Drivers of a utility vehicle differ in leg length, and the space under the seat must stay in reach. The cab is open to rain and mud. We need a seat slider frame: bolted to the vehicle, it carries the seat, lets a seated driver slide it and lock it with one hand, and lets the empty seat tip forward or come off without tools. The seat weighs about 10 kg.

Positions are in mm: x forward from the rear vehicle bolts, y to the left of the seat's centre line, h above the vehicle's mounting plane. Seat positions are with the seat fully forward.

| Item | Target or limit |
|---|---|
| Volume | 12,000 a year |
| Vehicle bolts, M8 | x 0: y -210, -152, 94, 152; x 321.5: y -187, 117 |
| Room under the mounting plane | 10 mm, except within 15 mm of a bolt |
| Seat's underside bolts, M8 | x 312, h 128, y -189 and 152 |
| Seat's front-face bolts, M8 (face leans back 7°) | x 334, h 157, y -185 and 156 |
| Seat's rear rests | x 60, h 32, y ±68 |
| Width | 460 mm at most |
| Length, over the whole travel | 600 mm at most |
| Height, seat down | 200 mm at most |
| Mass | 6.5 kg at most |
| Travel | 110 mm or more, with a hard stop at each end |
| Steps | 15 mm at most |
| Play when locked | 1 mm at most |
| Release force | 20 to 60 N |
| Finger room behind the handle | 20 mm or more, at every seat position |
| Weight resting on top of the handle | 100 N must not unlock it |
| Hard pull on the handle | 200 N without damage |
| Load down, at any position | 1,600 N without lasting set |
| Load fore and aft at the seat's hinges, locked | 2,000 N without slipping or lasting set |
| Tipping | 60° or more |

# The design

**Where the loads act**

The seat bears on two hinges at its front and two rests at its rear. The 1,600 N may be shared, or fall wholly on either pair, so I take 800 N a side at one end. The 2,000 N fore and aft is about twenty times the seat's weight. It acts at the hinges, which lie between the seat's bolts in height, 114 mm above the rails, so it also pitches the frame with 2,000 × 0.114 = 228 N·m.

**Two slides under an open frame**

Two rails run fore and aft, 304 mm apart. A fixed pressing under each bolts to the vehicle. A welded carrier joins the moving rails and holds the hinges.

| Choice | Taken | Alternative | Why it loses |
|---|---|---|---|
| Carrying the weight | Four rollers, with balls against lift and side load | Plastic glides | With friction of 0.2, a 1,600 N load needs 320 N to slide |
| | | Balls only | A second row is needed under the flanges, with point loads on unhardened bends |
| Carrier | Two crossmembers and a centre channel | Full 2.5 mm plate | Filling 250 × 304 mm weighs 1.5 kg against the channel's 0.3 kg; the total passes 6.5 kg |
| Lock | Three teeth in one rail | One tooth | 2,000 N on 2 × 3 mm of rail wall is 333 MPa, 79% of S420MC's yield |
| | | A latch in each rail | Needs a second latch and a link across 304 mm; the missed 2,000 N now calls for both |
| Handle | Upright, ending over its axis | Flat, pointing inboard | 100 N on it gives 5.3 N·m, and the spring holds 1.6 N·m |

**Rollers that travel half as far as the seat**

Each slide has two 21 × 16 mm rollers, 177 mm apart. When the seat goes back 130 mm they go back 65 mm, which leaves the rear stud 107 mm behind the rear roller. With 800 N there, and balls holding the rail down 190 mm ahead of that roller, it carries 800 × (1 + 107/190) = 1,250 N, and the front of the rail lifts with 450 N. The pull at the hinges lifts more: it acts 125 mm above the teeth, and roller and balls resist it 190 mm apart, so 2,000 × 0.125 / 2 / 0.19 = about 660 N a slide. Eight 6 mm balls a slide, between the moving rail's flanges and the fixed rail's lips, take the lift. The flanges also reach 3.5 mm under the lips, so the rails stay hooked together.

The overhang bends the moving rail with 800 × 0.107 = 86 N·m. Its section modulus is about 470 mm³, so the plain bending stress is about 180 MPa; half of the 228 N·m of pitch would make it about 240 MPa. Corners and holes raise it locally. That is why the S355-class rails are ordered as S420MC strip.

A moulded cage spaces rollers and balls. The rear rivet's head keeps the rollers from creeping out.

**A lock that the spring only closes**

A 10 mm rod lies beside the right-hand rail and carries a 3 mm latch plate. Its three teeth enter the rail's wall by 3.6 mm. Fore-and-aft load crosses them in shear, 2,000 / (3 × 7.4 × 3) = 30 MPa, and goes into the edges of a gap in the fixed rail. The spring carries none of it.

Holes 13 mm apart give eleven positions over 130 mm. The teeth are 0.2 mm narrower than their holes, and a 1 mm lead-in helps them enter. An 18° turn lifts them 1.4 mm clear.

The spring has 2.6 mm wire and about 11.3 turns of 13.8 mm mean diameter, so about 0.94 N·m per radian. Wound 95°, it gives 1.56 N·m, and 1.86 N·m after release. The grip's middle is 53 mm from the axis, so the hand needs 29 to 35 N.

**A handle that the seat comes toward**

The handle stays with the vehicle while the carrier comes forward, so finger room is least at the forward stop. The front crossmember is waisted there, and the rod is cranked 22° inboard ahead of it. That leaves about 27 mm behind the grip. The handle leans outboard, so that its highest point is only about 3 mm from the rod's axis.

The crank behind the grip reaches about 15 mm inboard of the axis, so about 100 N pressing on it would start to turn the lock. A boot could free the seat that way while driving and cost the driver control of the vehicle. A fixed guard therefore covers the crank: a 2.5 mm angle, welded to the right-hand base, about 5 mm above the crank. With 400 N on its front edge, 12 mm ahead of its leg, it is bent there to about 400 × 12 / 21 = 230 MPa, and S355 holds that. Its top lies 4 mm lower than the grip, so it takes none of the finger room.

**Hinges and stops**

The front crossmember's ends are bent up into towers for two 10 mm pins. Both pins point the same way, so with two clips pulled the seat slides off sideways. Each seat bracket is an arm on the pin with a slotted angle for the seat's bolts.

Both slides stop both ways, 0.5 mm past the last notch, so the latch can still drop in. Forward, the rear crossmember meets tabs lanced from the bases. Backward, two lugs under the front crossmember meet tabs left standing on the fixed rails.

**Materials and processes for 12,000 a year**

| Pieces | Material | Process and what it asks |
|---|---|---|
| Bases | S355, 2 mm | Press-formed, lanced, trimmed and pierced; one thickness. Both are alike, so one tool set serves |
| Rails | S355 class, 2 mm | Progressive die; one section throughout, holes clear of the bends |
| Crossmembers, centre channel, crank guard | S355, 4 and 2.5 mm | Progressive die, then welding |
| Brace, seat angles | S235, 3 mm | Progressive die, then welding |
| Gussets, rib, arms | S235, 3 and 4 mm | Blanked; rounded corners |
| Rod bearings; stop lugs | S355 | Blanked; sawn from bar |
| Latch | S355, 3 mm | Stamped and curled; lead-in ground, teeth case-hardened |
| Lever | S355 rod | CNC bent; one radius, straight between bends |
| Hinge pins, studs | C10C; 23MnB4 | Cold-headed |
| Rollers | 100Cr6 | Headed, hardened, ground |
| Spring | Spring steel | Coiled; loaded so that it winds tighter |
| Cages, grip | Acetal; TPE | Injection moulded; draft |
| Stud caps with rest pads | EPDM | Compression moulded |

Balls, rivets, washers, flange nuts, the latch's spring pin and the hairpin clips are bought.

**Order of assembly**

1. Weld the carrier in a jig, and each seat angle to its arm. Coat them.
2. Weld the rod bearings to the right-hand base, then the crank's guard over the front one. Fix each lower rail to its base with the front rivet and spot welds, coat, and restrike the lips to gauge.
3. Press the studs into the upper rails. Run each rail in from the back with its cage, rollers and balls, and set the rear rivet.
4. Lay in latch and spring, thread the lever through, and drive the spring pin. Push on the grip.
5. Lower the carrier on the studs and tighten the nuts.
6. Fit the stud caps, then brackets and clips.

**Check against the brief**

| Target | Verdict |
|---|---|
| Volume | Processes suit it; not costed |
| Vehicle and seat fixings, rear rests | Met: 9 and 10 mm holes, 9 × 14 mm slots; pads at h 32.5 |
| Room under the mounting plane | Met: 8 mm |
| Width, length, height | Met: 417, 527 and about 181 mm |
| Mass | 5.7 kg as drawn; to be checked, as the second latch and any strengthening may take more than the 0.8 kg left |
| Travel, steps | Met: 130 mm between end notches, stops on both slides; 13 mm |
| Play when locked | Fore and aft, met: about 0.45 mm at the lock, before coating, and 0.3 mm at the hinge pins. Sideways, missed: 9.25 − 4 − 4 = 1.25 mm between tower, arm and clip, before coating; the pins' clip holes must move closer to the towers |
| Release force | 29 to 35 N with one latch; to be checked with two |
| Finger room | Met: about 27 mm at the forward stop, above the crank's guard |
| Weight on top of the handle | Met: 1.56 N·m / 3.1 mm = about 500 N |
| 200 N on the handle | To be tested; the middle rod bearing, whose horn stops the latch, is estimated to yield from about 230 N, so its eye must first be worked out and, if need be, widened |
| 1,600 N down | To be tested; estimated to hold, but with almost no margin when it all falls on one pair of supports. The moving rails must be worked out at their holes and corners before release, and thickened if they would yield |
| 2,000 N fore and aft | Slipping: to be tested. Lasting set: missed |
| Tipping, removal | Met: from seat down, the brackets turn 227° before they meet the towers; no tools |

The lasting set at 2,000 N is local. Punched corners in the locked rail are estimated to begin yielding from 600 to 700 N, and the front crossmember from about 1,200 N. The rear crossmember may do so from about 950 N, where the channel meets it. Before production, a second latch must lock the left-hand rail too, so that half the load no longer crosses the carrier to a single lock. The rails and both crossmembers must then be worked out again, strengthened where they would still yield, and tested at 2,000 N. The model still has only one latch, and lacks the link and any such strengthening. I claim no crash rating.

Other trade-offs:

- The races are not hardened, so the balls will burnish a shallow track. The play that this adds must be measured in a cycling test.
- Bases, rails, lever and latch get only a thin 20 µm coat, because thick powder would fill the races. They will rust sooner than the carrier, and the model has no seal or wiper against mud in the races and lock holes. Both stay open: the buyer must say what corrosion life is needed, and the coat and wipers must be settled to suit and tested in salt spray and mud.
- Each hinge hole has only 3.9 mm of metal ahead of it. It shears out at about 2 × 3.9 × 4 × 205 = 6.4 kN, against 1 kN a pin.

design.py (build123d, millimetres) builds the pieces and their assembly, and ends with product, the parts list, where each made piece names the folder of its shop programs. Its other words: bodies: what moves as one, the first standing still; joins: how the copies of a body hold; joints: a tree, each at 0 in the pose drawn; after: joints that move first; holds_by: the pair that keeps a setting, or hand, or load; stops: copies that meet at the end of a range; couples: gears, screws, belts and cables; springs: their two ends; order: each copy with the way it comes from, and how far; show: about six seconds of the product at work; stands: false if it is held, hung or bolted down; mounted: what a wall, door or bench holds; set: formed after fitting; planet: wheels on a carrier; part_of: the larger machine; carries: the load of its use; yearly: how many are made in a year; spec: the ratings, loads, sizes and flows of such a product; turn: leaves its place by turning. Part 1 of 2:

FILE: design.py
"""Sliding, tip-forward seat base. x runs forward from the rear studs; the near slide locks."""
from math import acos, atan2, cos, degrees, hypot, radians, sin, sqrt, tan

from build123d import *


RAIL_Y = 152  # each slide, from the middle
STUD_X = (0, 299)
BOLT, BOLT_HOLE = 8, 9  # M8

# Base. Heights of the slide's pieces count from the underside of its floor, y from the slide's middle.
# Its ears and foot are bolted to brackets of the vehicle's seat frame, and the gutter hangs beside these.
BASE_T, BASE_R = 2, 2
BASE_REAR, BASE_FRONT = -68, 293
SADDLE_Y, SADDLE_H, SADDLE_R, SADDLE_FRONT, SADDLE_EDGE = (-46.5, -22), 16, 8, 119, -57
GUTTER_Y, GUTTER_DEPTH, GUTTER_TOP, GUTTER_REAR = (20.2, 45), 8, 12.5, -52
EAR_X, EAR_Y, EAR_HOLE, EAR_R = -59.5, (-58, 0), 10, 9.5  # ISO 273 coarse, for M8; the upper rail passes over the inner bolt
FOOT_X, FOOT_EDGE, FOOT_HOLE = (194, 219), -44.5, (262, -35)
WINDOWS, WINDOW_Y, WINDOW_TOP = ((36, 87), (92, 127), (200, 234)), (14.5, 34), -1.5
GUARD_T, GUARD_R, GUARD_X, GUARD_Y, GUARD_TOP, GUARD_LEG = 2.5, 1.5, (262, 340), (22, 49), 16.5, 328  # over the lever's crank and under the grip; the leg ends before the crank reaches it
STOP_X, STOP_REAR, STOP_FRONT, STOP_PEAK = 11, -14, 26, (16, 31)  # the rear crossmember's edge, and the two tabs that it meets
LANCE_X = (STOP_REAR - 2.5, STOP_FRONT + 2.5)  # the openings that these tabs are lanced from
SADDLE_CUT = ((LANCE_X[0], -17.5), (LANCE_X[0], -42.4, 6), (9, -42.4, 3), (15, -44.7, 5), (LANCE_X[1], -39.5, 4), (LANCE_X[1], -17.5))
FLOOR_CUT = ((LANCE_X[0], 23), (LANCE_X[0], -6, 3), (9, -6, 2), (10, -12.5, 2), (17, -12.5, 3), (LANCE_X[1], -7, 3), (LANCE_X[1], 23))

# Rails
RAIL_T, RAIL_R = 2, 1.6
STROKE, PITCH, OVERRUN = 130, 13, 0.5  # from the first notch to the last, and on from each to its stop
ROLLER_D, ROLLER_L, ROLLER_CHAMFER = 21, 16, 0.6
BALL_D, BALL_X, RACE_R = 6, (9, 17), 3.05  # outward from each roller; two rounded corners hug each ball at 45 degrees and squeeze it 0.04
LOWER_X, UPPER_X = (-46, BASE_FRONT), (-12, 324)
UPPER_Y, LIP_Y = 11.2, 12
BALL_Y, BALL_Z = UPPER_Y + BALL_D / 2, 12
FLANGE_BEND, FLANGE_L, RACE_Z = radians(75), 2.1, BALL_Z + RACE_R - BALL_D / 2  # the upper rail's flange, and the height where its bend begins
FLANGE_Y = UPPER_Y + RACE_R * (1 - cos(FLANGE_BEND)) + FLANGE_L * sin(FLANGE_BEND)
FLANGE_Z = RACE_Z - (RACE_R + RAIL_T) * sin(FLANGE_BEND) - FLANGE_L * cos(FLANGE_BEND)
NOSE = ((308, 0), (308, 12.6), (312, 16.5), (UPPER_X[1], 21), (UPPER_X[1], 0))  # cut from the near wall
RAIL_TOP = BASE_T + 2 * RAIL_T + ROLLER_D
LOWER_Y, LOWER_TOP = BALL_Y + BALL_D / 2 + RAIL_T, BALL_Z + BALL_D / 2 + RAIL_T
LIP_TAB, LIP_TAB_TOP = (141, 155), 24  # the rear stop: a stretch of the lip that is left standing
LUG_W, LUG_L = 9, 24
DIMPLE_X, DIMPLE_D, DIMPLE_H = (120, 180), 2, 2.5
LOCK_HOLE, LOCK_Z, LOCK_SPARE = (7.6, 7.2), 17.7, 4  # row of holes on the far side
RIVET_D, RIVET_HEAD, RIVET_H, RIVET_SINK = 5, 11.2, 2.5, 1.2  # DIN 674, set flush under the base
RIVET_X, RIVET_HOLE = (-37.5, 270), RIVET_D + 0.2  # the rear one keeps the rollers from creeping out
BASE_HOLES = [*[(EAR_X, y, EAR_HOLE) for y in EAR_Y], (*FOOT_HOLE, BOLT_HOLE), *[(x, 0, RIVET_HOLE) for x in RIVET_X]]
ROLLER_X = (42, 219)
ROLLER_Z = BASE_T + RAIL_T + ROLLER_D / 2
CAGE_T, CAGE_WINDOW, CAGE_PLAY, CAGE_FINGER, CAGE_FORK = 1.9, ROLLER_D + 0.4, 0.3, (13.6, 3.4), 19
CAGE_TOP, SPRUE_D, SPRUE_DRAFT = ROLLER_Z + 2, 3.5, 1.5
STUD_L, STUD_HEAD, STUD_NECK, STUD_PLAIN, STUD_PITCH = 27.5, (14, 2.5), (8.4, RAIL_T), 4.8, 1.25
WASHER_D, WASHER_BORE, WASHER_T = 22, 8.2, 1.6  # NF E 25-511, form L
NUT_AF, NUT_H, NUT_FLANGE = 13, 8, 17.9  # DIN 6923

# Latch, lever and spring: built about the rod's axis. All of them stay 1 above the gutter's underside.
ROD_D, ROD_BORE, ROD_HEAD, ROD_Y, ROD_Z = 10, 10.4, (11, 2), 27.8, 1.2
RELEASE = 18  # degrees, until the latch's wing meets the middle bearing's horn
BEARING_T, BEARING_W, BEARING_FOOT, HORN = 3, 3, 11, (8, 11.5)
BEARING_X = (WINDOWS[0][0] + BEARING_T / 2, WINDOWS[1][1] - BEARING_T / 2, BASE_FRONT + BEARING_T / 2)  # against cut edges of the gutter
LEVER_REAR, LEVER_R = 33, 16
CRANK_X, CRANK_BEND, CRANK_L = 308, 22, 50  # the rod turns inboard, ahead of the front crossmember's waist, to leave room for fingers behind the grip
HANDLE_L, HANDLE_BEND, HANDLE_LEAN = 80, 95, 12  # it leans outboard to end over the rod's axis, so that a weight on it doesn't free the lock, and is swung inboard
GRIP_D, GRIP_L, GRIP_END, GRIP_BORE = 17, 65, 3, 9.4
LATCH_X, LATCH_T, LATCH_TOP, LATCH_CURL = sum(WINDOWS[1]) / 2, 3, 17.3, 280
TEETH, TOOTH_IN, TOOTH_TAPER, TOOTH_R = 3, 3.6, 3.5, 1.5  # the spring seats them in their holes' lower corners; the taper locks itself
TOOTH_W, TOOTH_LEAD = LOCK_HOLE[0] - 0.2, 1  # at the rail's wall, with room for the coats; a lead-in takes the tips under the holes' tops
LATCH_W = (TEETH - 1) * PITCH + TOOTH_W + 2 * (ROD_Y - ROD_BORE / 2 - LATCH_T - UPPER_Y) * tan(radians(TOOTH_TAPER))
LATCH_PLAY, LATCH_SILL, WING_Z = 0.25, 10.5, 7.5  # in the lower rail's gap, which the same taper runs into
LATCH_PIN_D, LATCH_PIN_L, LATCH_PIN_WALL, LATCH_PIN_CHAMFER, LATCH_PIN_SLOT, LATCH_PIN_TILT = 4, 16, 0.8, 0.75, 0.48, 52  # ISO 8752
LATCH_PIN_HOLE = LATCH_PIN_D + 0.05  # 4 H12 once it is coated; the pin, 4.4 to 4.6 across when free, springs into it
WIRE, COIL_R, COIL_X, COIL_PITCH, COIL_TURNS, WIRE_R, PRELOAD = 2.6, 6.9, 45, 3.3, 11, 5.5, 95
SPRING_REAR = (28, 13, BASE_T - GUTTER_DEPTH + WIRE / 2 - ROD_Z)  # tip in the gutter's corner, beside the rear bearing's foot
SPRING_FRONT = (106, (2 * LATCH_T + WIRE / 2) * cos(radians(20)) - ROD_BORE / 2 - 2 * LATCH_T,
                (2 * LATCH_T + WIRE / 2) * sin(radians(20)) + LATCH_TOP - ROD_Z - 2 * LATCH_T)  # tip on the latch's shoulder

DECK_Z = GUTTER_DEPTH + RAIL_TOP

# Carrier. Heights count from the top of the rails.
REAR_T, REAR_R, REAR_Y = 2.5, 3, 177
REAR_WEB, REAR_H, REAR_SLOPE, REAR_LIP = (-17.5, 18.5), 23, 70, -35.5
SKIRT_Y, SKIRT_DEPTH, LOBE_R = 126.5, 8.5, 19.5
CENTRE_T, CENTRE_W, CENTRE_H, CENTRE_FRONT, CENTRE_HOLE, CENTRE_HOLES = 2.5, 44, 11, 303, 12, (39.5, 239.5)
FRONT_T, FRONT_X, TOWER_Y = 4, (269, 330.5), 168.5
WAIST_X, WAIST_Y, WAIST_R = 296.5, (85, 149), 160
TOWER_H, TOWER_KNEE, TOWER_BACK = 123.5, 37, ((301, 123.5), (284, 63))
BRACE_T, BRACE_FOLD, BRACE_SLOPE = 3, 65, 6
BRACE_HORN, BRACE_NOTCH, BRACE_TAIL = 80, (283, 60), 279  # x, and distances from the fold
GUSSET_L, GUSSET_SKEW, GUSSET_TOP, SHORT_GUSSET_H = 96, 16, 8, 78
RIB_T, RIB_L, RIB_W = 3, 70, (5, 9)
PIVOT_X, PIVOT_Z = 321.5, 114
PIN_D, PIN_L, PIN_HEAD, PIN_PLAY, CLIP_AT, CLIP_HOLE = 10, 15, (12, 9), 0.3, 10, 2.5
CLIP_D, CLIP_L, CLIP_LIP, CLIP_LEAN = 2, 41, 7, 22  # DIN 11024
PAD_T, PAD_W, PEG_Y, STRAP_W, STRAP_FALL, STRAP_FLARE = 3, 24, 84, 17, (16, 36), 52
CAP_D, CAP_RIM, CAP_Z, CAP_H, CAP_BORE = 13, 18, 13, 25.5, 7.4  # the bore grips the stud
PEG_D, PEG_BARB, PEG_L, PEG_BORE = 6.5, 8, 6, 3

# Seat brackets: built about the pin, with the foot level
ARM_T, ARM_NOSE, ARM_TOP, ARM_BOTTOM, ARM_TAIL, ARM_GAP = 4, 12, 22.5, -24.5, -77, 0.5
ANGLE_T, ANGLE_R, ANGLE_CORNER, ANGLE_Y, ANGLE_TOE, ANGLE_H, ANGLE_LEAN = 3, 4, (-40, -16), (-36, 4), -83, 47, 7
SLOT_L, FOOT_SLOT, BACK_SLOT = 14, (-69, -23), (-19, 31)  # for M8 seat bolts
DROOP_DOWN, TIP_OVER = 26.7, 227.3  # with no seat, the angle meets the tower's back edge, and its front edge
DROOP = (13.5, DROOP_DOWN)


def outline(*corners):
    """A closed outline of (x, y) corners; a third number rounds that corner."""
    FilletPolyline(*[c[:2] for c in corners], radius=[c[2] if len(c) > 2 else 0 for c in corners], close=True)


def profile(plane, *corners):
    """The face inside such an outline."""
    with BuildSketch(plane) as face:
        with BuildLine():
            outline(*corners)
        make_face()
    return face.sketch


def section(plane, t, radius, *middle):
    """The section of sheet t thick that is bent along a middle line, with inside radii."""
    radii = radius if isinstance(radius, list) else [radius] * (len(middle) - 2)
    with BuildSketch(plane) as face:
        with BuildLine():
            FilletPolyline(*middle, radius=[r + t / 2 for r in radii])
        trace(line_width=t)
    return face.sketch


def side(y=0):
    """A sketch plane of x and z at y, which extrudes toward -y."""
    return Plane.XZ.offset(-y)


def base_line():
    """The middle line of the base's section, from the saddle's ear to the gutter's rim, and its inside radii."""
    h = BASE_T / 2
    outer, inner, fall, rise = SADDLE_Y[0] + h, SADDLE_Y[1] - h, GUTTER_Y[0] + h, GUTTER_Y[1] - h
    return [BASE_R, SADDLE_R, SADDLE_R] + [BASE_R] * 4, [(EAR_Y[0] - EAR_R, h), (outer, h), (outer, SADDLE_H - h), (inner, SADDLE_H - h), (inner, h),
                                                          (fall, h), (fall, h - GUTTER_DEPTH), (rise, h - GUTTER_DEPTH), (rise, GUTTER_TOP)]


def window(x0, x1):
    """A window in the gutter, from above."""
    return [(x0, WINDOW_Y[0], BASE_T), (x1, WINDOW_Y[0], BASE_T), (x1, WINDOW_Y[1]), (x0, WINDOW_Y[1])]


def lances():
    """The openings in the saddle and in the floor, and the stop tabs that rise from them on both sides of the rail.
    The rear crossmember passes over the tabs' shoulders and meets their peaks."""
    h, bend, shoulder, face = BASE_T / 2, BASE_R + BASE_T, RAIL_TOP - 1.5, STOP_X + OVERRUN
    outer, inner = -GUTTER_Y[0] - h, GUTTER_Y[0] + h  # the inner one is the gutter's wall, run on
    with BuildPart() as openings:
        extrude(profile(Plane.XY, *SADDLE_CUT), SADDLE_H, dir=(0, 0, 1))
        extrude(profile(Plane.XY.offset(BASE_T - bend), *FLOOR_CUT), bend, dir=(0, 0, 1))
    with BuildPart() as tabs:
        extrude(section(Plane.YZ.offset(STOP_REAR), BASE_T, BASE_R, (SADDLE_CUT[0][1], h), (outer, h), (outer, bend + 1)), STOP_FRONT - STOP_REAR, dir=(1, 0, 0))
        for y, root in ((outer, bend), (inner, BASE_T - bend)):
            extrude(profile(side(y), (STOP_REAR, root), (STOP_FRONT, root), (STOP_FRONT, RAIL_TOP, 2), (*STOP_PEAK, 2),
                            (face, STOP_PEAK[1], 1), (face, shoulder, 1), (STOP_REAR, shoulder, 1.5)), h, both=True)
    return openings.part, tabs.part


def make_base(pierced=True):
    radii, line = base_line()
    ear, edge = EAR_Y[0] - EAR_R, SADDLE_Y[1] + BASE_R + 1
    openings, tabs = lances()
    with BuildPart() as base:
        extrude(section(Plane.YZ.offset(BASE_REAR), BASE_T, radii, *line), BASE_FRONT - BASE_REAR, dir=(1, 0, 0))
        extrude(profile(Plane.XY, (BASE_FRONT, GUTTER_Y[1]), (GUTTER_REAR, GUTTER_Y[1]), (GUTTER_REAR, GUTTER_Y[0] - BASE_R - 1, 1), (BASE_REAR, 9, 9),
                        (BASE_REAR, ear, 9), (-54, ear, 9), (-45, SADDLE_EDGE, 10), (SADDLE_FRONT, SADDLE_EDGE, 3), (SADDLE_FRONT, edge, 1), (BASE_FRONT, edge)),
                2 * SADDLE_H, both=True, mode=Mode.INTERSECT)
        extrude(profile(Plane.XY, (FOOT_X[0], 0), (FOOT_X[0], edge), (FOOT_X[1], FOOT_EDGE, 6), (BASE_FRONT, FOOT_EDGE, 6), (BASE_FRONT, 0)), BASE_T, dir=(0, 0, 1))
        if pierced:
            for x0, x1 in WINDOWS:
                extrude(profile(Plane.XY, *window(x0, x1)), SADDLE_H, both=True, mode=Mode.SUBTRACT)
                extrude(profile(Plane.XZ, (x0, WINDOW_TOP, 2.4), (x1, WINDOW_TOP, 2.4), (x1, -GUTTER_DEPTH), (x0, -GUTTER_DEPTH)), GUTTER_Y[1], both=True, mode=Mode.SUBTRACT)
            add(openings, mode=Mode.SUBTRACT)
            add(tabs)
            for x, y, d in BASE_HOLES:
                with Locations((x, y)):
                    Hole(d / 2)
            with Locations(*[Pos(x, 0) * Rot(180, 0, 0) for x in RIVET_X]):
                CounterSinkHole(RIVET_HOLE / 2, RIVET_HOLE / 2 + RIVET_SINK, BASE_T, 90)
    return base.part


def make_rod_bearing():
    """An eye for the lever rod, with a foot that is welded to the gutter and a horn that stops the latch."""
    bore, floor = ROD_BORE / 2, -GUTTER_DEPTH - ROD_Z
    with BuildPart() as bearing:
        with BuildSketch() as plate:
            Circle(bore + BEARING_W)
            Polygon((-bore, floor), (BEARING_FOOT, floor), (BEARING_FOOT, 0), (bore, bore), (-bore, 0), align=None)
            with Locations(Rot(0, 0, -RELEASE) * Pos(-bore, 0)):
                Rectangle(*HORN, align=(Align.MIN, Align.MIN))
            fillet(plate.vertices(), 1)
            Circle(bore, mode=Mode.SUBTRACT)
        extrude(amount=BEARING_T / 2, both=True)
    return bearing.part


def make_crank_guard():
    """An angle that keeps boots off the lever's crank. Its leg is welded to the gutter's wall."""
    h, (rear, front), (outer, inner) = GUARD_T / 2, GUARD_X, GUARD_Y
    y, z, fold = GUTTER_Y[1] + h, GUARD_TOP - h, GUTTER_Y[1] - 3
    with BuildPart() as guard:
        extrude(section(Plane.YZ.offset(rear), GUARD_T, GUARD_R, (outer, z), (y, z), (y, 0)), GUARD_LEG - rear, dir=(1, 0, 0))
        extrude(profile(Plane.XY.offset(z), (GUARD_LEG - 10, outer), (front, outer, 12), (front, inner, 3), (GUARD_LEG + 3, inner, 1),
                        (GUARD_LEG + 3, fold, 1), (GUARD_LEG - 10, fold)), h, both=True)
    return guard.part


def make_lower_rail():
    h = RAIL_T / 2
    half = [(LOWER_Y - h, BASE_T + h), (LOWER_Y - h, LOWER_TOP - h), (LIP_Y, LOWER_TOP - h)]
    gap, (rear, front) = (LATCH_W + LATCH_PLAY) / 2, LIP_TAB
    with BuildPart() as rail:
        extrude(section(Plane.YZ.offset(LOWER_X[0]), RAIL_T, [RACE_R, RAIL_R, RAIL_R, RACE_R], *[(-y, z) for y, z in half[::-1]], *half),
                LOWER_X[1] - LOWER_X[0], dir=(1, 0, 0))
        for x0, x1 in ((LATCH_X - gap, LATCH_X + gap), (rear - 2.5, front + 2.5)):  # gaps for the latch and for the stop tab
            extrude(profile(side(LOWER_Y), (x0, LATCH_SILL, 1), (x1, LATCH_SILL, 1), (x1, LOWER_TOP), (x0, LOWER_TOP)), LOWER_Y, dir=(0, -1, 0), mode=Mode.SUBTRACT)
        extrude(profile(side(LOWER_Y - h), (rear, LATCH_SILL), (front, LATCH_SILL), (front, LIP_TAB_TOP, 1), (rear, LIP_TAB_TOP, 1)), h, both=True)
        with Locations(*[(x, 0) for x in RIVET_X]):
            Hole(RIVET_HOLE / 2)
    return rail.part


def make_stop_lug():
    """Square bar under the front crossmember: it runs over a lower rail's lip and meets its tab."""
    with BuildPart() as lug:
        Box(LUG_L, LUG_W, LUG_W)
    return lug.part


def make_upper_rail():
    h = RAIL_T / 2
    knee = RACE_Z - (RACE_R + h) * tan(FLANGE_BEND / 2)
    half = [(UPPER_Y - h, RAIL_TOP - h), (UPPER_Y - h, knee), (FLANGE_Y - h * cos(FLANGE_BEND), FLANGE_Z + h * sin(FLANGE_BEND))]
    down = (Align.CENTER, Align.CENTER, Align.MAX)
    with BuildPart() as rail:
        extrude(section(Plane.YZ.offset(UPPER_X[0]), RAIL_T, [RACE_R, RAIL_R, RAIL_R, RACE_R], *[(-y, z) for y, z in half[::-1]], *half),
                UPPER_X[1] - UPPER_X[0], dir=(1, 0, 0))
        with BuildSketch(side(UPPER_Y)):
            with Locations(*[(LATCH_X + n * PITCH, LOCK_Z) for n in range(-LOCK_SPARE, STROKE // PITCH + TEETH - 1)]):
                RectangleRounded(*LOCK_HOLE, 0.5)
        extrude(amount=RAIL_T, mode=Mode.SUBTRACT)
        extrude(profile(Plane.XZ, *NOSE), LOWER_Y, dir=(0, -1, 0), mode=Mode.SUBTRACT)
        for z, mode in ((RAIL_TOP - RAIL_T, Mode.ADD), (RAIL_TOP, Mode.SUBTRACT)):  # dimples
            with Locations(*[(x, 0, z) for x in DIMPLE_X]):
                Cone(DIMPLE_D / 2, DIMPLE_D / 2 + DIMPLE_H, DIMPLE_H, align=down, mode=mode)
        with Locations(*[(x, 0) for x in STUD_X]):
            Hole(STUD_NECK[0] / 2 - 0.04)
    return rail.part

def make_cage():
    """One strip spaces both rollers of a slide; forks reach round the flanges and hold two balls on each side of each."""
    top, ledge = FLANGE_Z - CAGE_PLAY, BALL_Z - BALL_D / 2 + CAGE_PLAY
    (tip, high), inner, outer = CAGE_FINGER, FLANGE_Y + CAGE_PLAY, LOWER_Y - RAIL_T - CAGE_PLAY
    lean, head, roller, middle = 0.07, ledge + high, (ROLLER_X[1] - ROLLER_X[0]) / 2, sum(BALL_X) / 2
    with BuildPart() as fork:
        extrude(profile(Plane.YZ, (inner, top), (outer, top), (outer - lean, head), (tip + lean, head), (tip, ledge), (inner, ledge)), CAGE_FORK, both=True)
        horn = [(CAGE_FORK / 2 - lean, head), (CAGE_FORK / 2, ledge), (CAGE_FORK / 2, top)]
        extrude(profile(Plane.XZ, *[(-x, z) for x, z in horn[::-1]], *horn), LOWER_Y, both=True, mode=Mode.INTERSECT)
        with BuildSketch(Plane.XY.offset(ledge - CAGE_PLAY)):
            with Locations(*[(x - middle, BALL_Y) for x in BALL_X]):
                Circle(BALL_D / 2 + 0.2)
                Rectangle(BALL_D - 1, 2 * BALL_D)
        extrude(amount=BALL_D, taper=-0.6, mode=Mode.SUBTRACT)
    with BuildPart() as cage:
        with BuildSketch(Plane.XY.offset(top - CAGE_T)):
            Rectangle(2 * (roller + middle) + CAGE_FORK, 2 * outer)
            with GridLocations(2 * roller, 0, 2, 1):
                Rectangle(CAGE_WINDOW, ROLLER_L + 2 * CAGE_PLAY, mode=Mode.SUBTRACT)
            with GridLocations(2 * (roller + middle), tip + inner, 2, 2):  # open under the forks
                Rectangle(CAGE_FORK, inner - tip, mode=Mode.SUBTRACT)
        extrude(amount=CAGE_T)
        chamfer(cage.edges().group_by(Axis.Z)[0].sort_by(SortBy.LENGTH)[-2:], 0.8)  # clears the lower rail's corners
        with GridLocations(2 * (roller + middle), 0, 2, 1):
            add([fork.part, fork.part.mirror(Plane.XZ)])
        with BuildSketch(Plane.XY.offset(top)):  # posts keep the rollers square
            with GridLocations(2 * roller, 0, 2, 1), GridLocations(CAGE_WINDOW + CAGE_T, 0, 2, 1):
                Rectangle(CAGE_T, ROLLER_L + 1.5)
        extrude(amount=CAGE_TOP - top, taper=0.6)
        with BuildSketch(Plane.XY.offset(top)):  # the sprue's stub stands free inside the upper rail
            Circle(SPRUE_D / 2)
        extrude(amount=CAGE_TOP - top, taper=SPRUE_DRAFT)
        with Locations((0, 0, top)), GridLocations(2 * (roller + middle), 0, 2, 1):  # passes the rivets
            Box(2 * CAGE_FORK, RIVET_HEAD + 1, 2 * CAGE_T, mode=Mode.SUBTRACT)
    return cage.part


def make_roller():
    with BuildPart() as roller:
        Cylinder(ROLLER_D / 2, ROLLER_L)
        chamfer(roller.edges().filter_by(GeomType.CIRCLE), ROLLER_CHAMFER)
    return roller.part


def make_ball():
    with BuildPart() as ball:
        Sphere(BALL_D / 2)
    return ball.part


def make_rivet():
    grip, shank = BASE_T + RAIL_T, RIVET_HOLE / 2  # as set, it fills its holes
    with BuildPart() as rivet:
        with BuildSketch(Plane.XZ):
            with BuildLine():
                Polyline((RIVET_HEAD / 2, 0), (shank, 0), (shank, RIVET_SINK - grip), (shank + RIVET_SINK, -grip), (0, -grip), (0, RIVET_H))
                TangentArc((0, RIVET_H), (RIVET_HEAD / 2, 0), tangent=(1, 0))
            make_face()
        revolve(axis=Axis.Z)
    return rivet.part

def make_stud():
    (head, high), (neck, long) = STUD_HEAD, STUD_NECK
    with BuildPart() as stud:  # the neck's knurl stands 0.2 over this plain round and bites into the rail
        revolve(profile(Plane.XZ, (0, -high), (head / 2, -high, 0.4), (head / 2, 0), (neck / 2, 0), (neck / 2, long), (BOLT / 2, long + 0.5),
                        (BOLT / 2, STUD_L - 0.8), (BOLT / 2 - 0.8, STUD_L), (0, STUD_L)), Axis.Z)
    return stud.part


def make_washer():
    with BuildPart() as washer:  # conical and toothed, drawn as the nut flattens it
        Cylinder(WASHER_D / 2, WASHER_T, align=(Align.CENTER, Align.CENTER, Align.MIN))
        Hole(WASHER_BORE / 2)
    return washer.part


def make_nut():
    up = (Align.CENTER, Align.CENTER, Align.MIN)
    with BuildPart() as nut:
        with BuildSketch():
            RegularPolygon(NUT_AF / 2, 6, major_radius=False)
        extrude(amount=NUT_H)
        Cone(0.475 * NUT_AF + 1.732 * NUT_H, 0.475 * NUT_AF, NUT_H, align=up, mode=Mode.INTERSECT)
        revolve(profile(Plane.XZ, (0, 0), (NUT_FLANGE / 2, 0), (NUT_FLANGE / 2, 1.2), (NUT_AF / 2 - 0.5, 2.5), (0, 2.5)), Axis.Z)
        Hole(BOLT / 2)
    return nut.part


PIN_WAY = Rot(LATCH_PIN_TILT - 90, 0, 0)  # z runs along the latch pin, up over the gutter's rim


def make_latch(machined=True):
    h, wrap, edge = LATCH_T / 2, (ROD_BORE + LATCH_T) / 2, LATCH_W / 2
    top, wall, root, leg = LATCH_TOP - ROD_Z - h, UPPER_Y - ROD_Y, LIP_Y - ROD_Y, -wrap - h
    tip, notch = wall - TOOTH_IN, BEARING_X[1] - BEARING_T / 2 - 0.4 - LATCH_X
    flank = [(TOOTH_W / 2 + (y - wall) * tan(radians(TOOTH_TAPER)), y, r) for y, r in ((tip, TOOTH_R), (root, 0.6))]
    tooth = [(-x, y, r) for x, y, r in flank[::-1]] + flank
    teeth = [(x + (n - (TEETH - 1) / 2) * PITCH, y, r) for n in range(TEETH) for x, y, r in tooth][1:-1]
    with BuildPart() as latch:
        extrude(section(Plane.YZ, LATCH_T, LATCH_T, (tip, top), (-wrap, top), (-wrap, 0)), edge, both=True)
        extrude(profile(Plane.XZ, (notch, 0), (edge, 0), (edge, WING_Z), (notch, WING_Z, 0.6)), ROD_D, both=True, mode=Mode.SUBTRACT)  # leaves a wing over the bearing
        revolve(profile(Plane.XY, (-edge, leg), (notch, leg), (notch, leg + LATCH_T), (-edge, leg + LATCH_T)), Axis.X, LATCH_CURL)
        extrude(profile(Plane.XY, (-edge, ROD_D), (-edge, leg), *teeth, (edge, leg), (edge, ROD_D)), 2 * top, both=True, mode=Mode.INTERSECT)
        if machined:
            extrude(profile(Plane.YZ, (tip, top + h - TOOTH_LEAD), (tip + TOOTH_LEAD, top + h), (tip, top + h)), edge, both=True, mode=Mode.SUBTRACT)
            with Locations(PIN_WAY):
                Hole(LATCH_PIN_HOLE / 2)
    return latch.part


def make_latch_pin():
    with BuildPart() as pin:
        with Locations((0, 0, -LATCH_PIN_L / 2)):
            Cylinder(LATCH_PIN_D / 2, LATCH_PIN_L)
            chamfer(pin.edges().filter_by(GeomType.CIRCLE), LATCH_PIN_CHAMFER, LATCH_PIN_WALL / 2)
            Cylinder(LATCH_PIN_D / 2 - LATCH_PIN_WALL, LATCH_PIN_L, mode=Mode.SUBTRACT)
        with Locations((0, -LATCH_PIN_D / 2, -LATCH_PIN_L / 2)):
            Box(LATCH_PIN_SLOT, LATCH_PIN_D, LATCH_PIN_L, mode=Mode.SUBTRACT)
    return pin.part


LEVER_KNEE = Pos(CRANK_X, 0, 0) * Rot(HANDLE_LEAN, 0, CRANK_BEND) * Pos(CRANK_L, 0, 0)
LEVER_END = LEVER_KNEE * Rot(0, 90 - HANDLE_BEND, 0) * Pos(0, 0, HANDLE_L)  # z runs up the handle


def make_lever():
    in_head = LEVER_END * Pos(0, 0, -ROD_HEAD[1] / 2)
    with BuildPart() as lever:
        with BuildLine() as path:
            FilletPolyline((LEVER_REAR, 0, 0), (CRANK_X, 0, 0), LEVER_KNEE.position, in_head.position, radius=LEVER_R)
        with BuildSketch(Plane.YZ.offset(LEVER_REAR)):
            Circle(ROD_D / 2)
        sweep(path=path.line)
        with Locations(LEVER_END):  # an upset head keeps the grip on
            Cylinder(ROD_HEAD[0] / 2, ROD_HEAD[1], align=(Align.CENTER, Align.CENTER, Align.MAX))
        chamfer([face.outer_wire().edge() for face in lever.faces().filter_by(GeomType.PLANE) if not face.inner_wires()], 0.5)
        with Locations(Pos(LATCH_X, 0, 0) * PIN_WAY):
            Cylinder(LATCH_PIN_HOLE / 2, 2 * ROD_D, mode=Mode.SUBTRACT)
    return lever.part


def make_grip():
    """The rod's end lies on z = 0."""
    mouth, (head, high) = GRIP_END - GRIP_L, ROD_HEAD
    with BuildPart() as grip:
        revolve(profile(Plane.XZ, (GRIP_BORE / 2 + 0.55, mouth), (GRIP_D / 2, mouth, 2), (GRIP_D / 2 - 0.7, GRIP_END, 4), (0.75, GRIP_END), (0.75, 0),
                        (head / 2, 0), (head / 2, -high), (GRIP_BORE / 2, -high - 0.3)), Axis.Z)
    return grip.part


def spring_sweep():
    """Where the wire runs on to the coil (degrees from +y toward +z), and through how many degrees it is wound."""
    (_, y0, z0), (_, y1, z1) = SPRING_REAR, SPRING_FRONT
    start = degrees(atan2(z0, y0) - acos(COIL_R / hypot(y0, z0)))
    end = degrees(atan2(z1, y1) + acos(COIL_R / hypot(y1, z1)))
    return start, (start - end) % 360 + 360 * COIL_TURNS


def make_spring():
    start, wound = spring_sweep()
    coil = Edge.make_helix(COIL_PITCH, COIL_PITCH * wound / 360, COIL_R, lefthand=True)
    coil = Plane((COIL_X, 0, 0), x_dir=(0, cos(radians(start)), sin(radians(start))), z_dir=(1, 0, 0)) * coil
    with BuildPart() as spring:
        with BuildLine() as path:
            add(coil)
            for end, way, (x, y, z) in ((0, -1, SPRING_REAR), (1, 1, SPRING_FRONT)):  # the legs stand square to the rod
                root = coil @ end + way * (coil % end)
                FilletPolyline(coil @ end, root, (root.X, y, z), (x, y, z), radius=WIRE_R)
        with BuildSketch(Plane(SPRING_REAR, z_dir=(1, 0, 0))):
            Circle(WIRE / 2)
        sweep(path=path.wire())
    return spring.part


def make_rear_crossmember():
    h = REAR_T / 2
    rear, front = REAR_WEB
    knee = rear - (REAR_H - REAR_T) / tan(radians(REAR_SLOPE))
    half = [(2 * LOBE_R, SKIRT_Y), (STOP_X, SKIRT_Y, 1.5), (STOP_X, REAR_Y, 2), (REAR_LIP, REAR_Y, 7)]
    with BuildPart() as member:
        extrude(section(Plane.XZ, REAR_T, REAR_R, (REAR_LIP, REAR_H - h), (knee, REAR_H - h), (rear, h), (front - h, h), (front - h, -SKIRT_DEPTH)), REAR_Y, both=True)
        extrude(profile(Plane.XY, *half, *[(x, -y, *r) for x, y, *r in half[::-1]]), REAR_H, both=True, mode=Mode.INTERSECT)
        with BuildSketch():
            with Locations((0, -RAIL_Y), (0, RAIL_Y)):
                Circle(LOBE_R)
            split(bisect_by=Plane.YZ)
        extrude(amount=REAR_T)
        with Locations((0, -RAIL_Y), (0, RAIL_Y)):
            Hole(BOLT_HOLE / 2)
        with Locations((0, PEG_Y - RAIL_Y), (0, RAIL_Y - PEG_Y)):
            Hole(PEG_D / 2)
    return member.part


def make_centre_channel():
    y, z = (CENTRE_W - CENTRE_T) / 2, -CENTRE_T / 2
    with BuildPart() as channel:
        extrude(section(Plane.YZ.offset(REAR_WEB[1]), CENTRE_T, CENTRE_T, (-y, -CENTRE_H), (-y, z), (y, z), (y, -CENTRE_H)), CENTRE_FRONT - REAR_WEB[1], dir=(1, 0, 0))
        with Locations(*[(x, 0) for x in CENTRE_HOLES]):
            Hole(CENTRE_HOLE / 2)
    return channel.part


def make_front_crossmember():
    """The waisted plate, with a hinge tower bent up at each end."""
    rear, front = FRONT_X
    y, h = TOWER_Y + FRONT_T / 2, FRONT_T / 2
    with BuildPart() as member:
        extrude(section(Plane.YZ.offset(rear), FRONT_T, FRONT_T, (-y, TOWER_H), (-y, h), (y, h), (y, TOWER_H)), front - rear, dir=(1, 0, 0))
        extrude(profile(Plane.XZ, (rear, 0), (front, 0), (front, TOWER_H, 3), (*TOWER_BACK[0], 5), (*TOWER_BACK[1], 60), (rear, TOWER_KNEE, 6)), REAR_Y, both=True, mode=Mode.INTERSECT)
        extrude(profile(Plane.XY, (front, -WAIST_Y[1]), (front, WAIST_Y[1]), (WAIST_X, WAIST_Y[0], WAIST_R), (WAIST_X, -WAIST_Y[0], WAIST_R)), FRONT_T, both=True, mode=Mode.SUBTRACT)
        with Locations((STUD_X[1], -RAIL_Y), (STUD_X[1], RAIL_Y)):
            Hole(BOLT_HOLE / 2)
        with Locations(Plane.XZ.shift_origin((PIVOT_X, 0, PIVOT_Z))):
            Hole(PIN_D / 2 + 0.1)
    return member.part


def make_brace():
    """Lies on the plate in the middle, and rises along the gussets to the towers, notched for the nuts."""
    rear, h, stub = FRONT_X[0], BRACE_T / 2, 5
    run, rise, skew = cos(radians(BRACE_SLOPE)), sin(radians(BRACE_SLOPE)), radians(GUSSET_SKEW)
    reach = (TOWER_Y - BRACE_FOLD - h * rise) / run
    front, horn = [PIVOT_X - FRONT_T / 2 * cos(skew) - (reach - s) * run * tan(skew) - h * rise for s in (stub, BRACE_HORN)]
    slope = Plane((0, BRACE_FOLD, h), x_dir=(1, 0, 0), z_dir=(0, -rise, run))
    ends = [(way * (BRACE_FOLD + stub * run), h + stub * rise) for way in (-1, 1)]
    with BuildPart() as wing:
        extrude(profile(slope, (rear, stub), (front, stub), (horn, BRACE_HORN, 1.5), (horn - 3, BRACE_HORN + 1, 1.5),
                        (*BRACE_NOTCH, 3), (BRACE_TAIL, reach, 1.5), (rear, reach, 1.5)), h, both=True)
    with BuildPart() as brace:
        extrude(section(Plane.YZ.offset(rear), BRACE_T, BRACE_T, ends[0], (-BRACE_FOLD, h), (BRACE_FOLD, h), ends[1]), front - rear, dir=(1, 0, 0))
        add([wing.part, wing.part.mirror(Plane.XZ)])
    return brace.part


def gusset(height):
    with BuildPart() as plate:
        extrude(profile(Plane.XY, (FRONT_T + 1, 0), (GUSSET_L, 0, 2), (GUSSET_L, 10, 2), (GUSSET_TOP, height, 2), (0, height, 2), (0, FRONT_T + 1)), FRONT_T / 2, both=True)
    return plate.part


def make_tall_gusset():
    return gusset(PIVOT_Z - PIN_HEAD[0] / 2 - FRONT_T)


def make_short_gusset():
    return gusset(SHORT_GUSSET_H)  # passes under the near arm


def make_pin_rib():
    with BuildPart() as rib:
        extrude(profile(Plane.XY, (0, 0, 1.5), (0, -RIB_L, 1.5), (RIB_W[0], -RIB_L, 1.5), (RIB_W[1], 0, 1.5)), RIB_T / 2, both=True)
    return rib.part


def make_hinge_pin():
    head, high = PIN_HEAD
    with BuildPart() as pin:
        revolve(profile(Plane.XZ, (0, -high), (head / 2, -high, 1), (head / 2, 0), (PIN_D / 2, 0), (PIN_D / 2, PIN_L - 1), (PIN_D / 2 - 0.6, PIN_L), (0, PIN_L)), Axis.Z)
        with Locations(Plane.YZ.shift_origin((0, 0, CLIP_AT))):
            Hole(CLIP_HOLE / 2)
    return pin.part


def make_clip():
    grip, loop, bend = (PIN_D + CLIP_D) / 2 + 0.05, 2.4 * CLIP_D, 2 * CLIP_D
    y = 3.2 * CLIP_D
    x = sqrt((grip + bend) ** 2 - y ** 2)
    back = -x - sqrt((bend + loop) ** 2 - (y - loop) ** 2)
    f, g = loop / (loop + bend), grip / (grip + bend)
    tip = CLIP_L + back - loop - CLIP_D / 2
    with BuildPart() as clip:
        with BuildLine() as wire:
            Line((tip, 0), (back, 0))
            a = TangentArc((back, 0), (back + f * (-x - back), loop + f * (y - loop)), tangent=(-1, 0))
            b = TangentArc(a @ 1, (-g * x, g * y), tangent=a % 1)
            c = TangentArc(b @ 1, (g * x, g * y), tangent=b % 1)
            d = TangentArc(c @ 1, (x + 0.5 * bend, y - 0.87 * bend), tangent=c % 1)
            Line(d @ 1, d @ 1 + (d % 1) * CLIP_LIP)
        with BuildSketch(Plane((tip, 0, 0), z_dir=(-1, 0, 0))):
            Circle(CLIP_D / 2)
        sweep(path=wire.line)
    return clip.part


def make_hinge_arm():
    x, z = ANGLE_CORNER
    with BuildPart() as arm:
        with BuildSketch(Plane.XZ):
            with BuildLine():
                back = FilletPolyline((x + 8, ARM_TOP - 2.5), (x - (ARM_TOP - z) * tan(radians(ANGLE_LEAN)), ARM_TOP), (x, z), (ARM_TAIL, z),
                                      (ARM_TAIL, ARM_BOTTOM), (x, ARM_BOTTOM), (x + 8, ARM_BOTTOM + 2.4), radius=[3, ANGLE_R + ANGLE_T, 3, 3, 10])
                nose = CenterArc((0, 0), ARM_NOSE, -73, 150)
                Line(back @ 0, nose @ 1)
                Line(back @ 1, nose @ 0)
            make_face()
            Circle((PIN_D + PIN_PLAY) / 2, mode=Mode.SUBTRACT)
        extrude(amount=ARM_T / 2, both=True)
    return arm.part


def make_seat_angle():
    (x, z), (y0, y1), h = ANGLE_CORNER, ANGLE_Y, ANGLE_T / 2
    lean, flat = radians(ANGLE_LEAN), ANGLE_R + 2 * ANGLE_T
    x -= h * tan(radians(45 + ANGLE_LEAN / 2))
    foot = Plane.XY.offset(z + h)
    back = Plane((x, 0, z + h), x_dir=(0, 1, 0), z_dir=(cos(lean), 0, sin(lean)))
    with BuildPart() as angle:
        extrude(section(side(y1), ANGLE_T, ANGLE_R, (x - flat, z + h), (x, z + h), (x - flat * sin(lean), z + h + flat * cos(lean))), y1 - y0, dir=(0, -1, 0))
        extrude(profile(foot, (x - flat, y0), (x - flat, y1), (ANGLE_TOE + 9, y1, 12), (ANGLE_TOE - 2, FOOT_SLOT[1] + 3, 22), (ANGLE_TOE + 4, y0, 6)), h, both=True)
        extrude(profile(back, (y0, flat), (y1, flat), (y1, ANGLE_H - 12, 8), (BACK_SLOT[0] + 10, ANGLE_H, 14), (BACK_SLOT[0] - 11, ANGLE_H, 11), (y0, 2 * flat, 20)), h, both=True)
        for plane, middle, turn in ((foot, FOOT_SLOT, 0), (back, BACK_SLOT, 90)):
            with BuildSketch(plane):
                with Locations(middle):
                    SlotOverall(SLOT_L, BOLT_HOLE, rotation=turn)
            extrude(amount=h, both=True, mode=Mode.SUBTRACT)
    return angle.part


def strap_line(z):
    """The strap's run from the cap to the pad, z above its underside."""
    return (-CAP_RIM, CAP_Z + z), (STRAP_FALL[0], CAP_Z + z), (STRAP_FALL[1], z), (PEG_Y + PAD_W, z)


def make_stud_cap():
    """Cap, strap and rest pad in one; z = 0 is the crossmember's top."""
    half = [(STRAP_W / 2, 0), (STRAP_W / 2, STRAP_FALL[1], 30), (PAD_W / 2, STRAP_FLARE, 30), (PAD_W / 2, PEG_Y + PAD_W / 2, PAD_W / 2 - 1)]
    with BuildSketch() as plan:
        add(profile(Plane.XY, *half, *[(-x, *rest) for x, *rest in half[::-1]]))
        Circle(CAP_RIM / 2)
    with BuildPart() as cap:
        extrude(section(Plane.YZ, PAD_T, 8, *strap_line(PAD_T / 2)), PAD_W, both=True)
        extrude(plan.sketch, CAP_H, both=True, mode=Mode.INTERSECT)
        revolve(profile(Plane.XZ, (0, CAP_Z), (CAP_D / 2 + 0.3, CAP_Z), (CAP_D / 2, CAP_H, CAP_D / 2 - 1.5), (0, CAP_H)), Axis.Z)
        with Locations((0, 0, CAP_Z)):
            Cylinder(CAP_BORE / 2, STUD_L - RAIL_T - REAR_T - CAP_Z + 0.2, align=(Align.CENTER, Align.CENTER, Align.MIN), mode=Mode.SUBTRACT)
        revolve(profile(side(PEG_Y), (0, 0), (PEG_D / 2, 0), (PEG_D / 2, -REAR_T), (PEG_BARB / 2, -REAR_T), (PEG_BARB / 2, -REAR_T - 0.5), (PEG_D / 2 - 0.8, -PEG_L), (0, -PEG_L)),
                Axis((0, PEG_Y, 0), (0, 0, 1)))
        with Locations((0, PEG_Y, PAD_T)):
            Hole(PEG_BORE / 2, PEG_L)  # for the rod that pushes the peg home
    return cap.part


SLIDES = [Location((0, y, GUTTER_DEPTH)) for y in (-RAIL_Y, RAIL_Y)]
DECK = Location((0, 0, DECK_Z))
ROD = SLIDES[0] * Pos(0, ROD_Y, ROD_Z)
PIN_Y = (-TOWER_Y - FRONT_T, TOWER_Y)  # under the heads; both pins point to +y
PIVOTS = [DECK * Pos(PIVOT_X, y, PIVOT_Z) for y in PIN_Y]
BRACKETS = [pivot * Pos(0, FRONT_T + ARM_GAP + ARM_T / 2, 0) * Rot(0, -droop, 0) for pivot, droop in zip(PIVOTS, DROOP)]
STATIONS = [slide * Pos(x, 0, 0) for slide in SLIDES for x in ROLLER_X]

BALLS = [slide * Pos(x + way * offset, y, BALL_Z) for slide in SLIDES for x, way in zip(ROLLER_X, (-1, 1)) for offset in BALL_X for y in (-BALL_Y, BALL_Y)]
LUG = Pos(LIP_TAB[1] + STROKE + OVERRUN + LUG_L / 2, TOWER_Y - FRONT_T - RAIL_Y + LUG_W / 2, RAIL_TOP - LUG_W / 2)  # the far one lies in the tower's bend

if __name__ == "__main__":
    base, lower, upper, cage, roller, ball = make_base(), make_lower_rail(), make_upper_rail(), make_cage(), make_roller(), make_ball()
    rivet, stud, washer, nut, cap = make_rivet(), make_stud(), make_washer(), make_nut(), make_stud_cap()
    bearing, lug, pin, clip, arm, angle = make_rod_bearing(), make_stop_lug(), make_hinge_pin(), make_clip(), make_hinge_arm(), make_seat_angle()
    pins = [pivot * Rot(0, -90 - CLIP_LEAN, 0) * Rot(-90, 0, 0) for pivot in PIVOTS]
    near_gusset, far_gusset = [DECK * Pos(PIVOT_X, way * (TOWER_Y - FRONT_T / 2 * sin(radians(GUSSET_SKEW))), FRONT_T)
                               * Rot(0, 0, -way * (90 + GUSSET_SKEW)) * Rot(90, 0, 0) for way in (-1, 1)]
    assembly = Compound(children=[
        *[slide * base for slide in SLIDES],  # Base
        *[slide * lower for slide in SLIDES],  # Lower rail
        *[slide * LUG * lug for slide in SLIDES],  # Stop lug
        *[ROD * Plane.YZ.offset(x).location * bearing for x in BEARING_X],  # Rod bearing
        SLIDES[0] * make_crank_guard(),  # Crank guard-1
        *[slide * Pos(x, 0, BASE_T + RAIL_T) * rivet for slide in SLIDES for x in RIVET_X],  # Rivet
        *[slide * upper for slide in SLIDES],  # Upper rail
        *[slide * Pos(x, 0, RAIL_TOP - RAIL_T) * stud for slide in SLIDES for x in STUD_X],  # Stud
        *[slide * Pos(sum(ROLLER_X) / 2, 0, 0) * cage for slide in SLIDES],  # Cage
        *[place * Pos(0, 0, ROLLER_Z) * Rot(90, 0, 0) * roller for place in STATIONS],  # Roller
        *[place * ball for place in BALLS],  # Ball
        ROD * make_lever(),  # Lever-1
        ROD * Pos(LATCH_X, 0, 0) * make_latch(),  # Latch-1
        ROD * Pos(LATCH_X, 0, 0) * PIN_WAY * Pos(0, 0, LATCH_PIN_L / 2) * make_latch_pin(),  # Latch pin-1
        ROD * LEVER_END * make_grip(),  # Grip-1
        ROD * make_spring(),  # Spring-1
        DECK * make_rear_crossmember(),  # Rear crossmember-1
        DECK * make_centre_channel(),  # Centre channel-1
        DECK * make_front_crossmember(),  # Front crossmember-1
        DECK * Pos(0, 0, FRONT_T) * make_brace(),  # Brace-1
        near_gusset * make_short_gusset(),  # Short gusset-1
        far_gusset * make_tall_gusset(),  # Tall gusset-1
        PIVOTS[0] * Pos(0, 0, -PIN_HEAD[0] / 2) * Rot(0, 0, -90) * Rot(90, 0, 0) * make_pin_rib(),  # Pin rib-1
        *[place * pin for place in pins],  # Hinge pin
        *[place * Pos(0, 0, CLIP_AT) * Rot(180, 0, 0) * clip for place in pins],  # Clip
        *[place * arm for place in BRACKETS],  # Hinge arm
        *[place * angle for place in BRACKETS],  # Seat angle
        *[DECK * Pos(STUD_X[0], y, REAR_T) * washer for y in (-RAIL_Y, RAIL_Y)],  # Washer
        *[DECK * Pos(x, y, z) * nut for y in (-RAIL_Y, RAIL_Y) for x, z in zip(STUD_X, (REAR_T + WASHER_T, FRONT_T))],  # Nut
        *[DECK * Pos(STUD_X[0], y, REAR_T) * Rot(0, 0, turn) * cap for y, turn in ((-RAIL_Y, 0), (RAIL_Y, 180))],  # Stud cap
    ])

def made(name, material, finish="black paint", **more):
    return {name: {"folder": name.lower().replace(" ", "_"), "material": material, "finish": finish, **more}}


def each(name, count):
    return [f"{name}-{n + 1}" for n in range(count)]


def at(place, x=0, y=0, z=0):
    return list((place * Pos(x, y, z)).position)


def balls(n):
    return each("Ball", len(BALLS) * n // 2)[-len(BALLS) // 2:]


def slide_steps(n):
    """One slide: the fixed half is riveted at the front, welded and coated. Its lips are restruck to a gauge of the upper rail and balls,
    so that they spring as the greased upper rail runs in from the back. The rear rivet shuts the rollers in."""
    rear, front = 2 * n - 1, 2 * n
    return [
        {"put": [f"Base-{n}"], "from": DOWN, "travel": 50},
        *[{"put": each("Rod bearing", 3), "from": UP, "travel": 40}] * (n == 1),
        *[{"put": ["Crank guard-1"], "from": UP, "travel": 40}] * (n == 1),
        {"put": [f"Lower rail-{n}"], "from": UP, "travel": 40},
        {"put": [f"Rivet-{front}"], "from": UP, "travel": 30},
        {"group": f"moving rail {n}", "steps": [
            {"put": [f"Upper rail-{n}"]},
            {"put": [f"Stud-{rear}", f"Stud-{front}"], "from": DOWN, "travel": 50},
            {"put": [f"Cage-{n}"], "from": [-1, 0, 0], "travel": 260},
            {"put": [f"Roller-{rear}", f"Roller-{front}"], "from": DOWN, "travel": 30},
            {"put": balls(n), "from": UP, "travel": 25}]},
        {"put": [f"@moving rail {n}"], "from": [-1, 0, 0], "travel": 410},
        {"put": [f"Rivet-{rear}"], "from": UP, "travel": 30},
    ]


UP, DOWN = [0, 0, 1], [0, 0, -1]
WELDS = [("Centre channel-1", "Rear crossmember-1"), ("Tall gusset-1", "Brace-1"), ("Short gusset-1", "Brace-1"),
         *[(copy, "Front crossmember-1") for copy in ("Centre channel-1", "Brace-1", "Short gusset-1", "Tall gusset-1", "Pin rib-1", *each("Hinge pin", 2), *each("Stop lug", 2))]]
CARRIER = sorted({copy for pair in WELDS for copy in pair})
MILD, STRONG = "mild steel S235", "structural steel S355"  # STRONG is cold-forming S355MC in strip, S420MC in the rails, and bright-drawn in rod
TRAVEL = (-STROKE - OVERRUN, OVERRUN)
product = {
    "name": "Sliding, tip-forward seat base",
    "yearly": 12000,
    "pieces": {
        **made("Base", STRONG), **made("Lower rail", STRONG), **made("Upper rail", STRONG),
        **made("Stop lug", STRONG), **made("Rod bearing", STRONG), **made("Crank guard", STRONG),
        **made("Rear crossmember", STRONG), **made("Centre channel", STRONG), **made("Front crossmember", STRONG), **made("Brace", MILD),
        **made("Short gusset", MILD), **made("Tall gusset", MILD), **made("Pin rib", MILD), **made("Hinge arm", MILD), **made("Seat angle", MILD),
        **made("Hinge pin", "cold-heading steel C10C"), **made("Lever", STRONG), **made("Latch", STRONG),
        **made("Stud", "bolt steel 23MnB4", "zinc steel", threads=[{"male": True, "d": BOLT, "pitch": STUD_PITCH, "from": [0, 0, STUD_PLAIN], "to": [0, 0, STUD_L]}]),
        **made("Spring", "spring steel", "zinc steel"), **made("Roller", "bearing steel 100Cr6", "steel"),
        **made("Cage", "acetal (POM)", "white plastic"), **made("Grip", "TPE", "black rubber"), **made("Stud cap", "rubber EPDM", "dark grey rubber"),
        "Ball": {"bought": f"BALL {BALL_D}"},
        "Rivet": {"bought": "mushroom head solid rivet DIN 674 5 x 6, zinc plated", "material": "steel", "finish": "zinc steel", "grams": 1.8, "set": True},
        "Washer": {"bought": "toothed contact lock washer M8, NF E 25-511 L, 8.2 x 22 x 1.6, zinc plated", "material": "spring steel", "finish": "zinc steel", "grams": 4},
        "Nut": {"bought": "serrated flange nut M8, class 8, zinc plated, DIN 6923", "material": "steel, class 8", "finish": "zinc steel", "grams": 7.9,
                "threads": [{"male": False, "d": BOLT, "pitch": STUD_PITCH, "from": [0, 0, 0], "to": [0, 0, NUT_H]}]},
        "Latch pin": {"bought": "slotted spring pin ISO 8752 4 x 16, heavy duty, 11.24 kN", "material": "spring steel", "finish": "oiled spring steel", "grams": 0.9},
        "Clip": {"bought": "R-clip 2 mm, for 8 to 10 mm pin, DIN11024, zinc-plated", "material": "spring steel", "finish": "zinc steel", "grams": 2.4},
    },
    "bodies": {
        "frame": ["Base-1", "Base-2"],
        "carrier": [*CARRIER, "Upper rail-1", "Upper rail-2", *each("Stud", 4), *each("Nut", 4), *each("Washer", 2), *each("Stud cap", 2), *each("Clip", 2)],
        "lever": ["Lever-1", "Latch-1", "Latch pin-1", "Grip-1"],
        **{f"cage {n}": [f"Cage-{n}", *balls(n)] for n in (1, 2)},  # the balls also spin in their pockets
        **{f"roller {n}": [f"Roller-{n}"] for n in (1, 2, 3, 4)},
        **{f"bracket {n}": [f"Hinge arm-{n}", f"Seat angle-{n}"] for n in (1, 2)},
    },
    "joins": [
        *[[a, b, "weld"] for a, b in WELDS],  # MIG fillets; no bead is drawn
        # spot welds on the middle line, reached between the lips, where no roller runs: four between the rollers and two at the front
        *[[f"Lower rail-{n}", f"Base-{n}", "weld"] for n in (1, 2)],
        *[[f"Rivet-{n}", f"Base-{(n + 1) // 2}", "stake"] for n in (1, 2, 3, 4)],
        *[[copy, "Base-1", "weld"] for copy in each("Rod bearing", 3)],  # held in line on a mandrel
        ["Crank guard-1", "Base-1", "weld"],
        *[[f"Seat angle-{n}", f"Hinge arm-{n}", "weld"] for n in (1, 2)],
        *[[f"Stud-{n}", f"Upper rail-{(n + 1) // 2}", "press"] for n in (1, 2, 3, 4)],
        *[[f"Stud cap-{n}", "Rear crossmember-1", "snap"] for n in (1, 2)],
        *[[f"Stud cap-{n}", f"Stud-{2 * n - 1}", "press"] for n in (1, 2)],
        *[[f"Clip-{n}", f"Hinge pin-{n}", "snap"] for n in (1, 2)],
        ["Latch pin-1", "Lever-1", "press"], ["Latch pin-1", "Latch-1", "press"], ["Grip-1", "Lever-1", "snap"],
    ],
    "joints": [
        {"name": "release", "type": "hinge", "on": "frame", "moves": "lever", "at": at(ROD, LATCH_X), "axis": [-1, 0, 0], "range": [0, RELEASE], "holds_by": "hand"},
        {"name": "slide", "type": "slide", "on": "frame", "moves": "carrier", "at": at(DECK), "axis": [1, 0, 0], "range": list(TRAVEL),
         "after": {"release": RELEASE}, "holds_by": ["Latch-1", "Upper rail-1"]},
        *[{"name": f"roll {n}", "type": "slide", "on": "frame", "moves": f"cage {n}", "at": at(slide, z=ROLLER_Z), "axis": [1, 0, 0], "range": [end / 2 for end in TRAVEL]}
          for n, slide in enumerate(SLIDES, 1)],
        *[{"name": f"spin {n}", "type": "hinge", "on": f"cage {(n + 1) // 2}", "moves": f"roller {n}", "at": at(place, z=ROLLER_Z), "axis": [0, 1, 0]}
          for n, place in enumerate(STATIONS, 1)],
        *[{"name": f"tip {n}", "type": "hinge", "on": "carrier", "moves": f"bracket {n}", "at": at(place), "axis": [0, 1, 0],
           "range": [droop - DROOP_DOWN, droop + TIP_OVER], "holds_by": "posed" if droop < DROOP_DOWN else "hand"} for n, (place, droop) in enumerate(zip(BRACKETS, DROOP), 1)],
    ],
    "couples": [
        *[{"follows": f"roll {n}", "drive": "slide", "ratio": 0.5, "friction": True, "planet": True, "between": [f"Roller-{2 * n}", f"Upper rail-{n}"]} for n in (1, 2)],
        *[{"follows": f"spin {n}", "drive": f"roll {(n + 1) // 2}", "ratio": degrees(2 / ROLLER_D), "friction": True, "planet": True,
           "between": [f"Roller-{n}", f"Lower rail-{(n + 1) // 2}"]} for n in (1, 2, 3, 4)],
    ],
    "stops": [
        *[{"joint": "slide", "at": TRAVEL[0], "between": [f"Stop lug-{n}", f"Lower rail-{n}"]} for n in (1, 2)],
        *[{"joint": "slide", "at": TRAVEL[1], "between": ["Rear crossmember-1", f"Base-{n}"]} for n in (1, 2)],
        {"joint": "release", "at": 0, "between": ["Latch-1", "Upper rail-1"]},
        {"joint": "release", "at": RELEASE, "between": ["Latch-1", "Rod bearing-2"]},
        *[{"joint": f"tip {n}", "at": end, "between": [f"Seat angle-{n}", "Front crossmember-1"]}
          for n, droop in enumerate(DROOP, 1) for end in (droop - DROOP_DOWN, droop + TIP_OVER)],
    ],
    "springs": [{"copy": "Spring-1", "from": ["frame", at(ROD, *SPRING_REAR)], "to": ["lever", at(ROD, *SPRING_FRONT)]}],
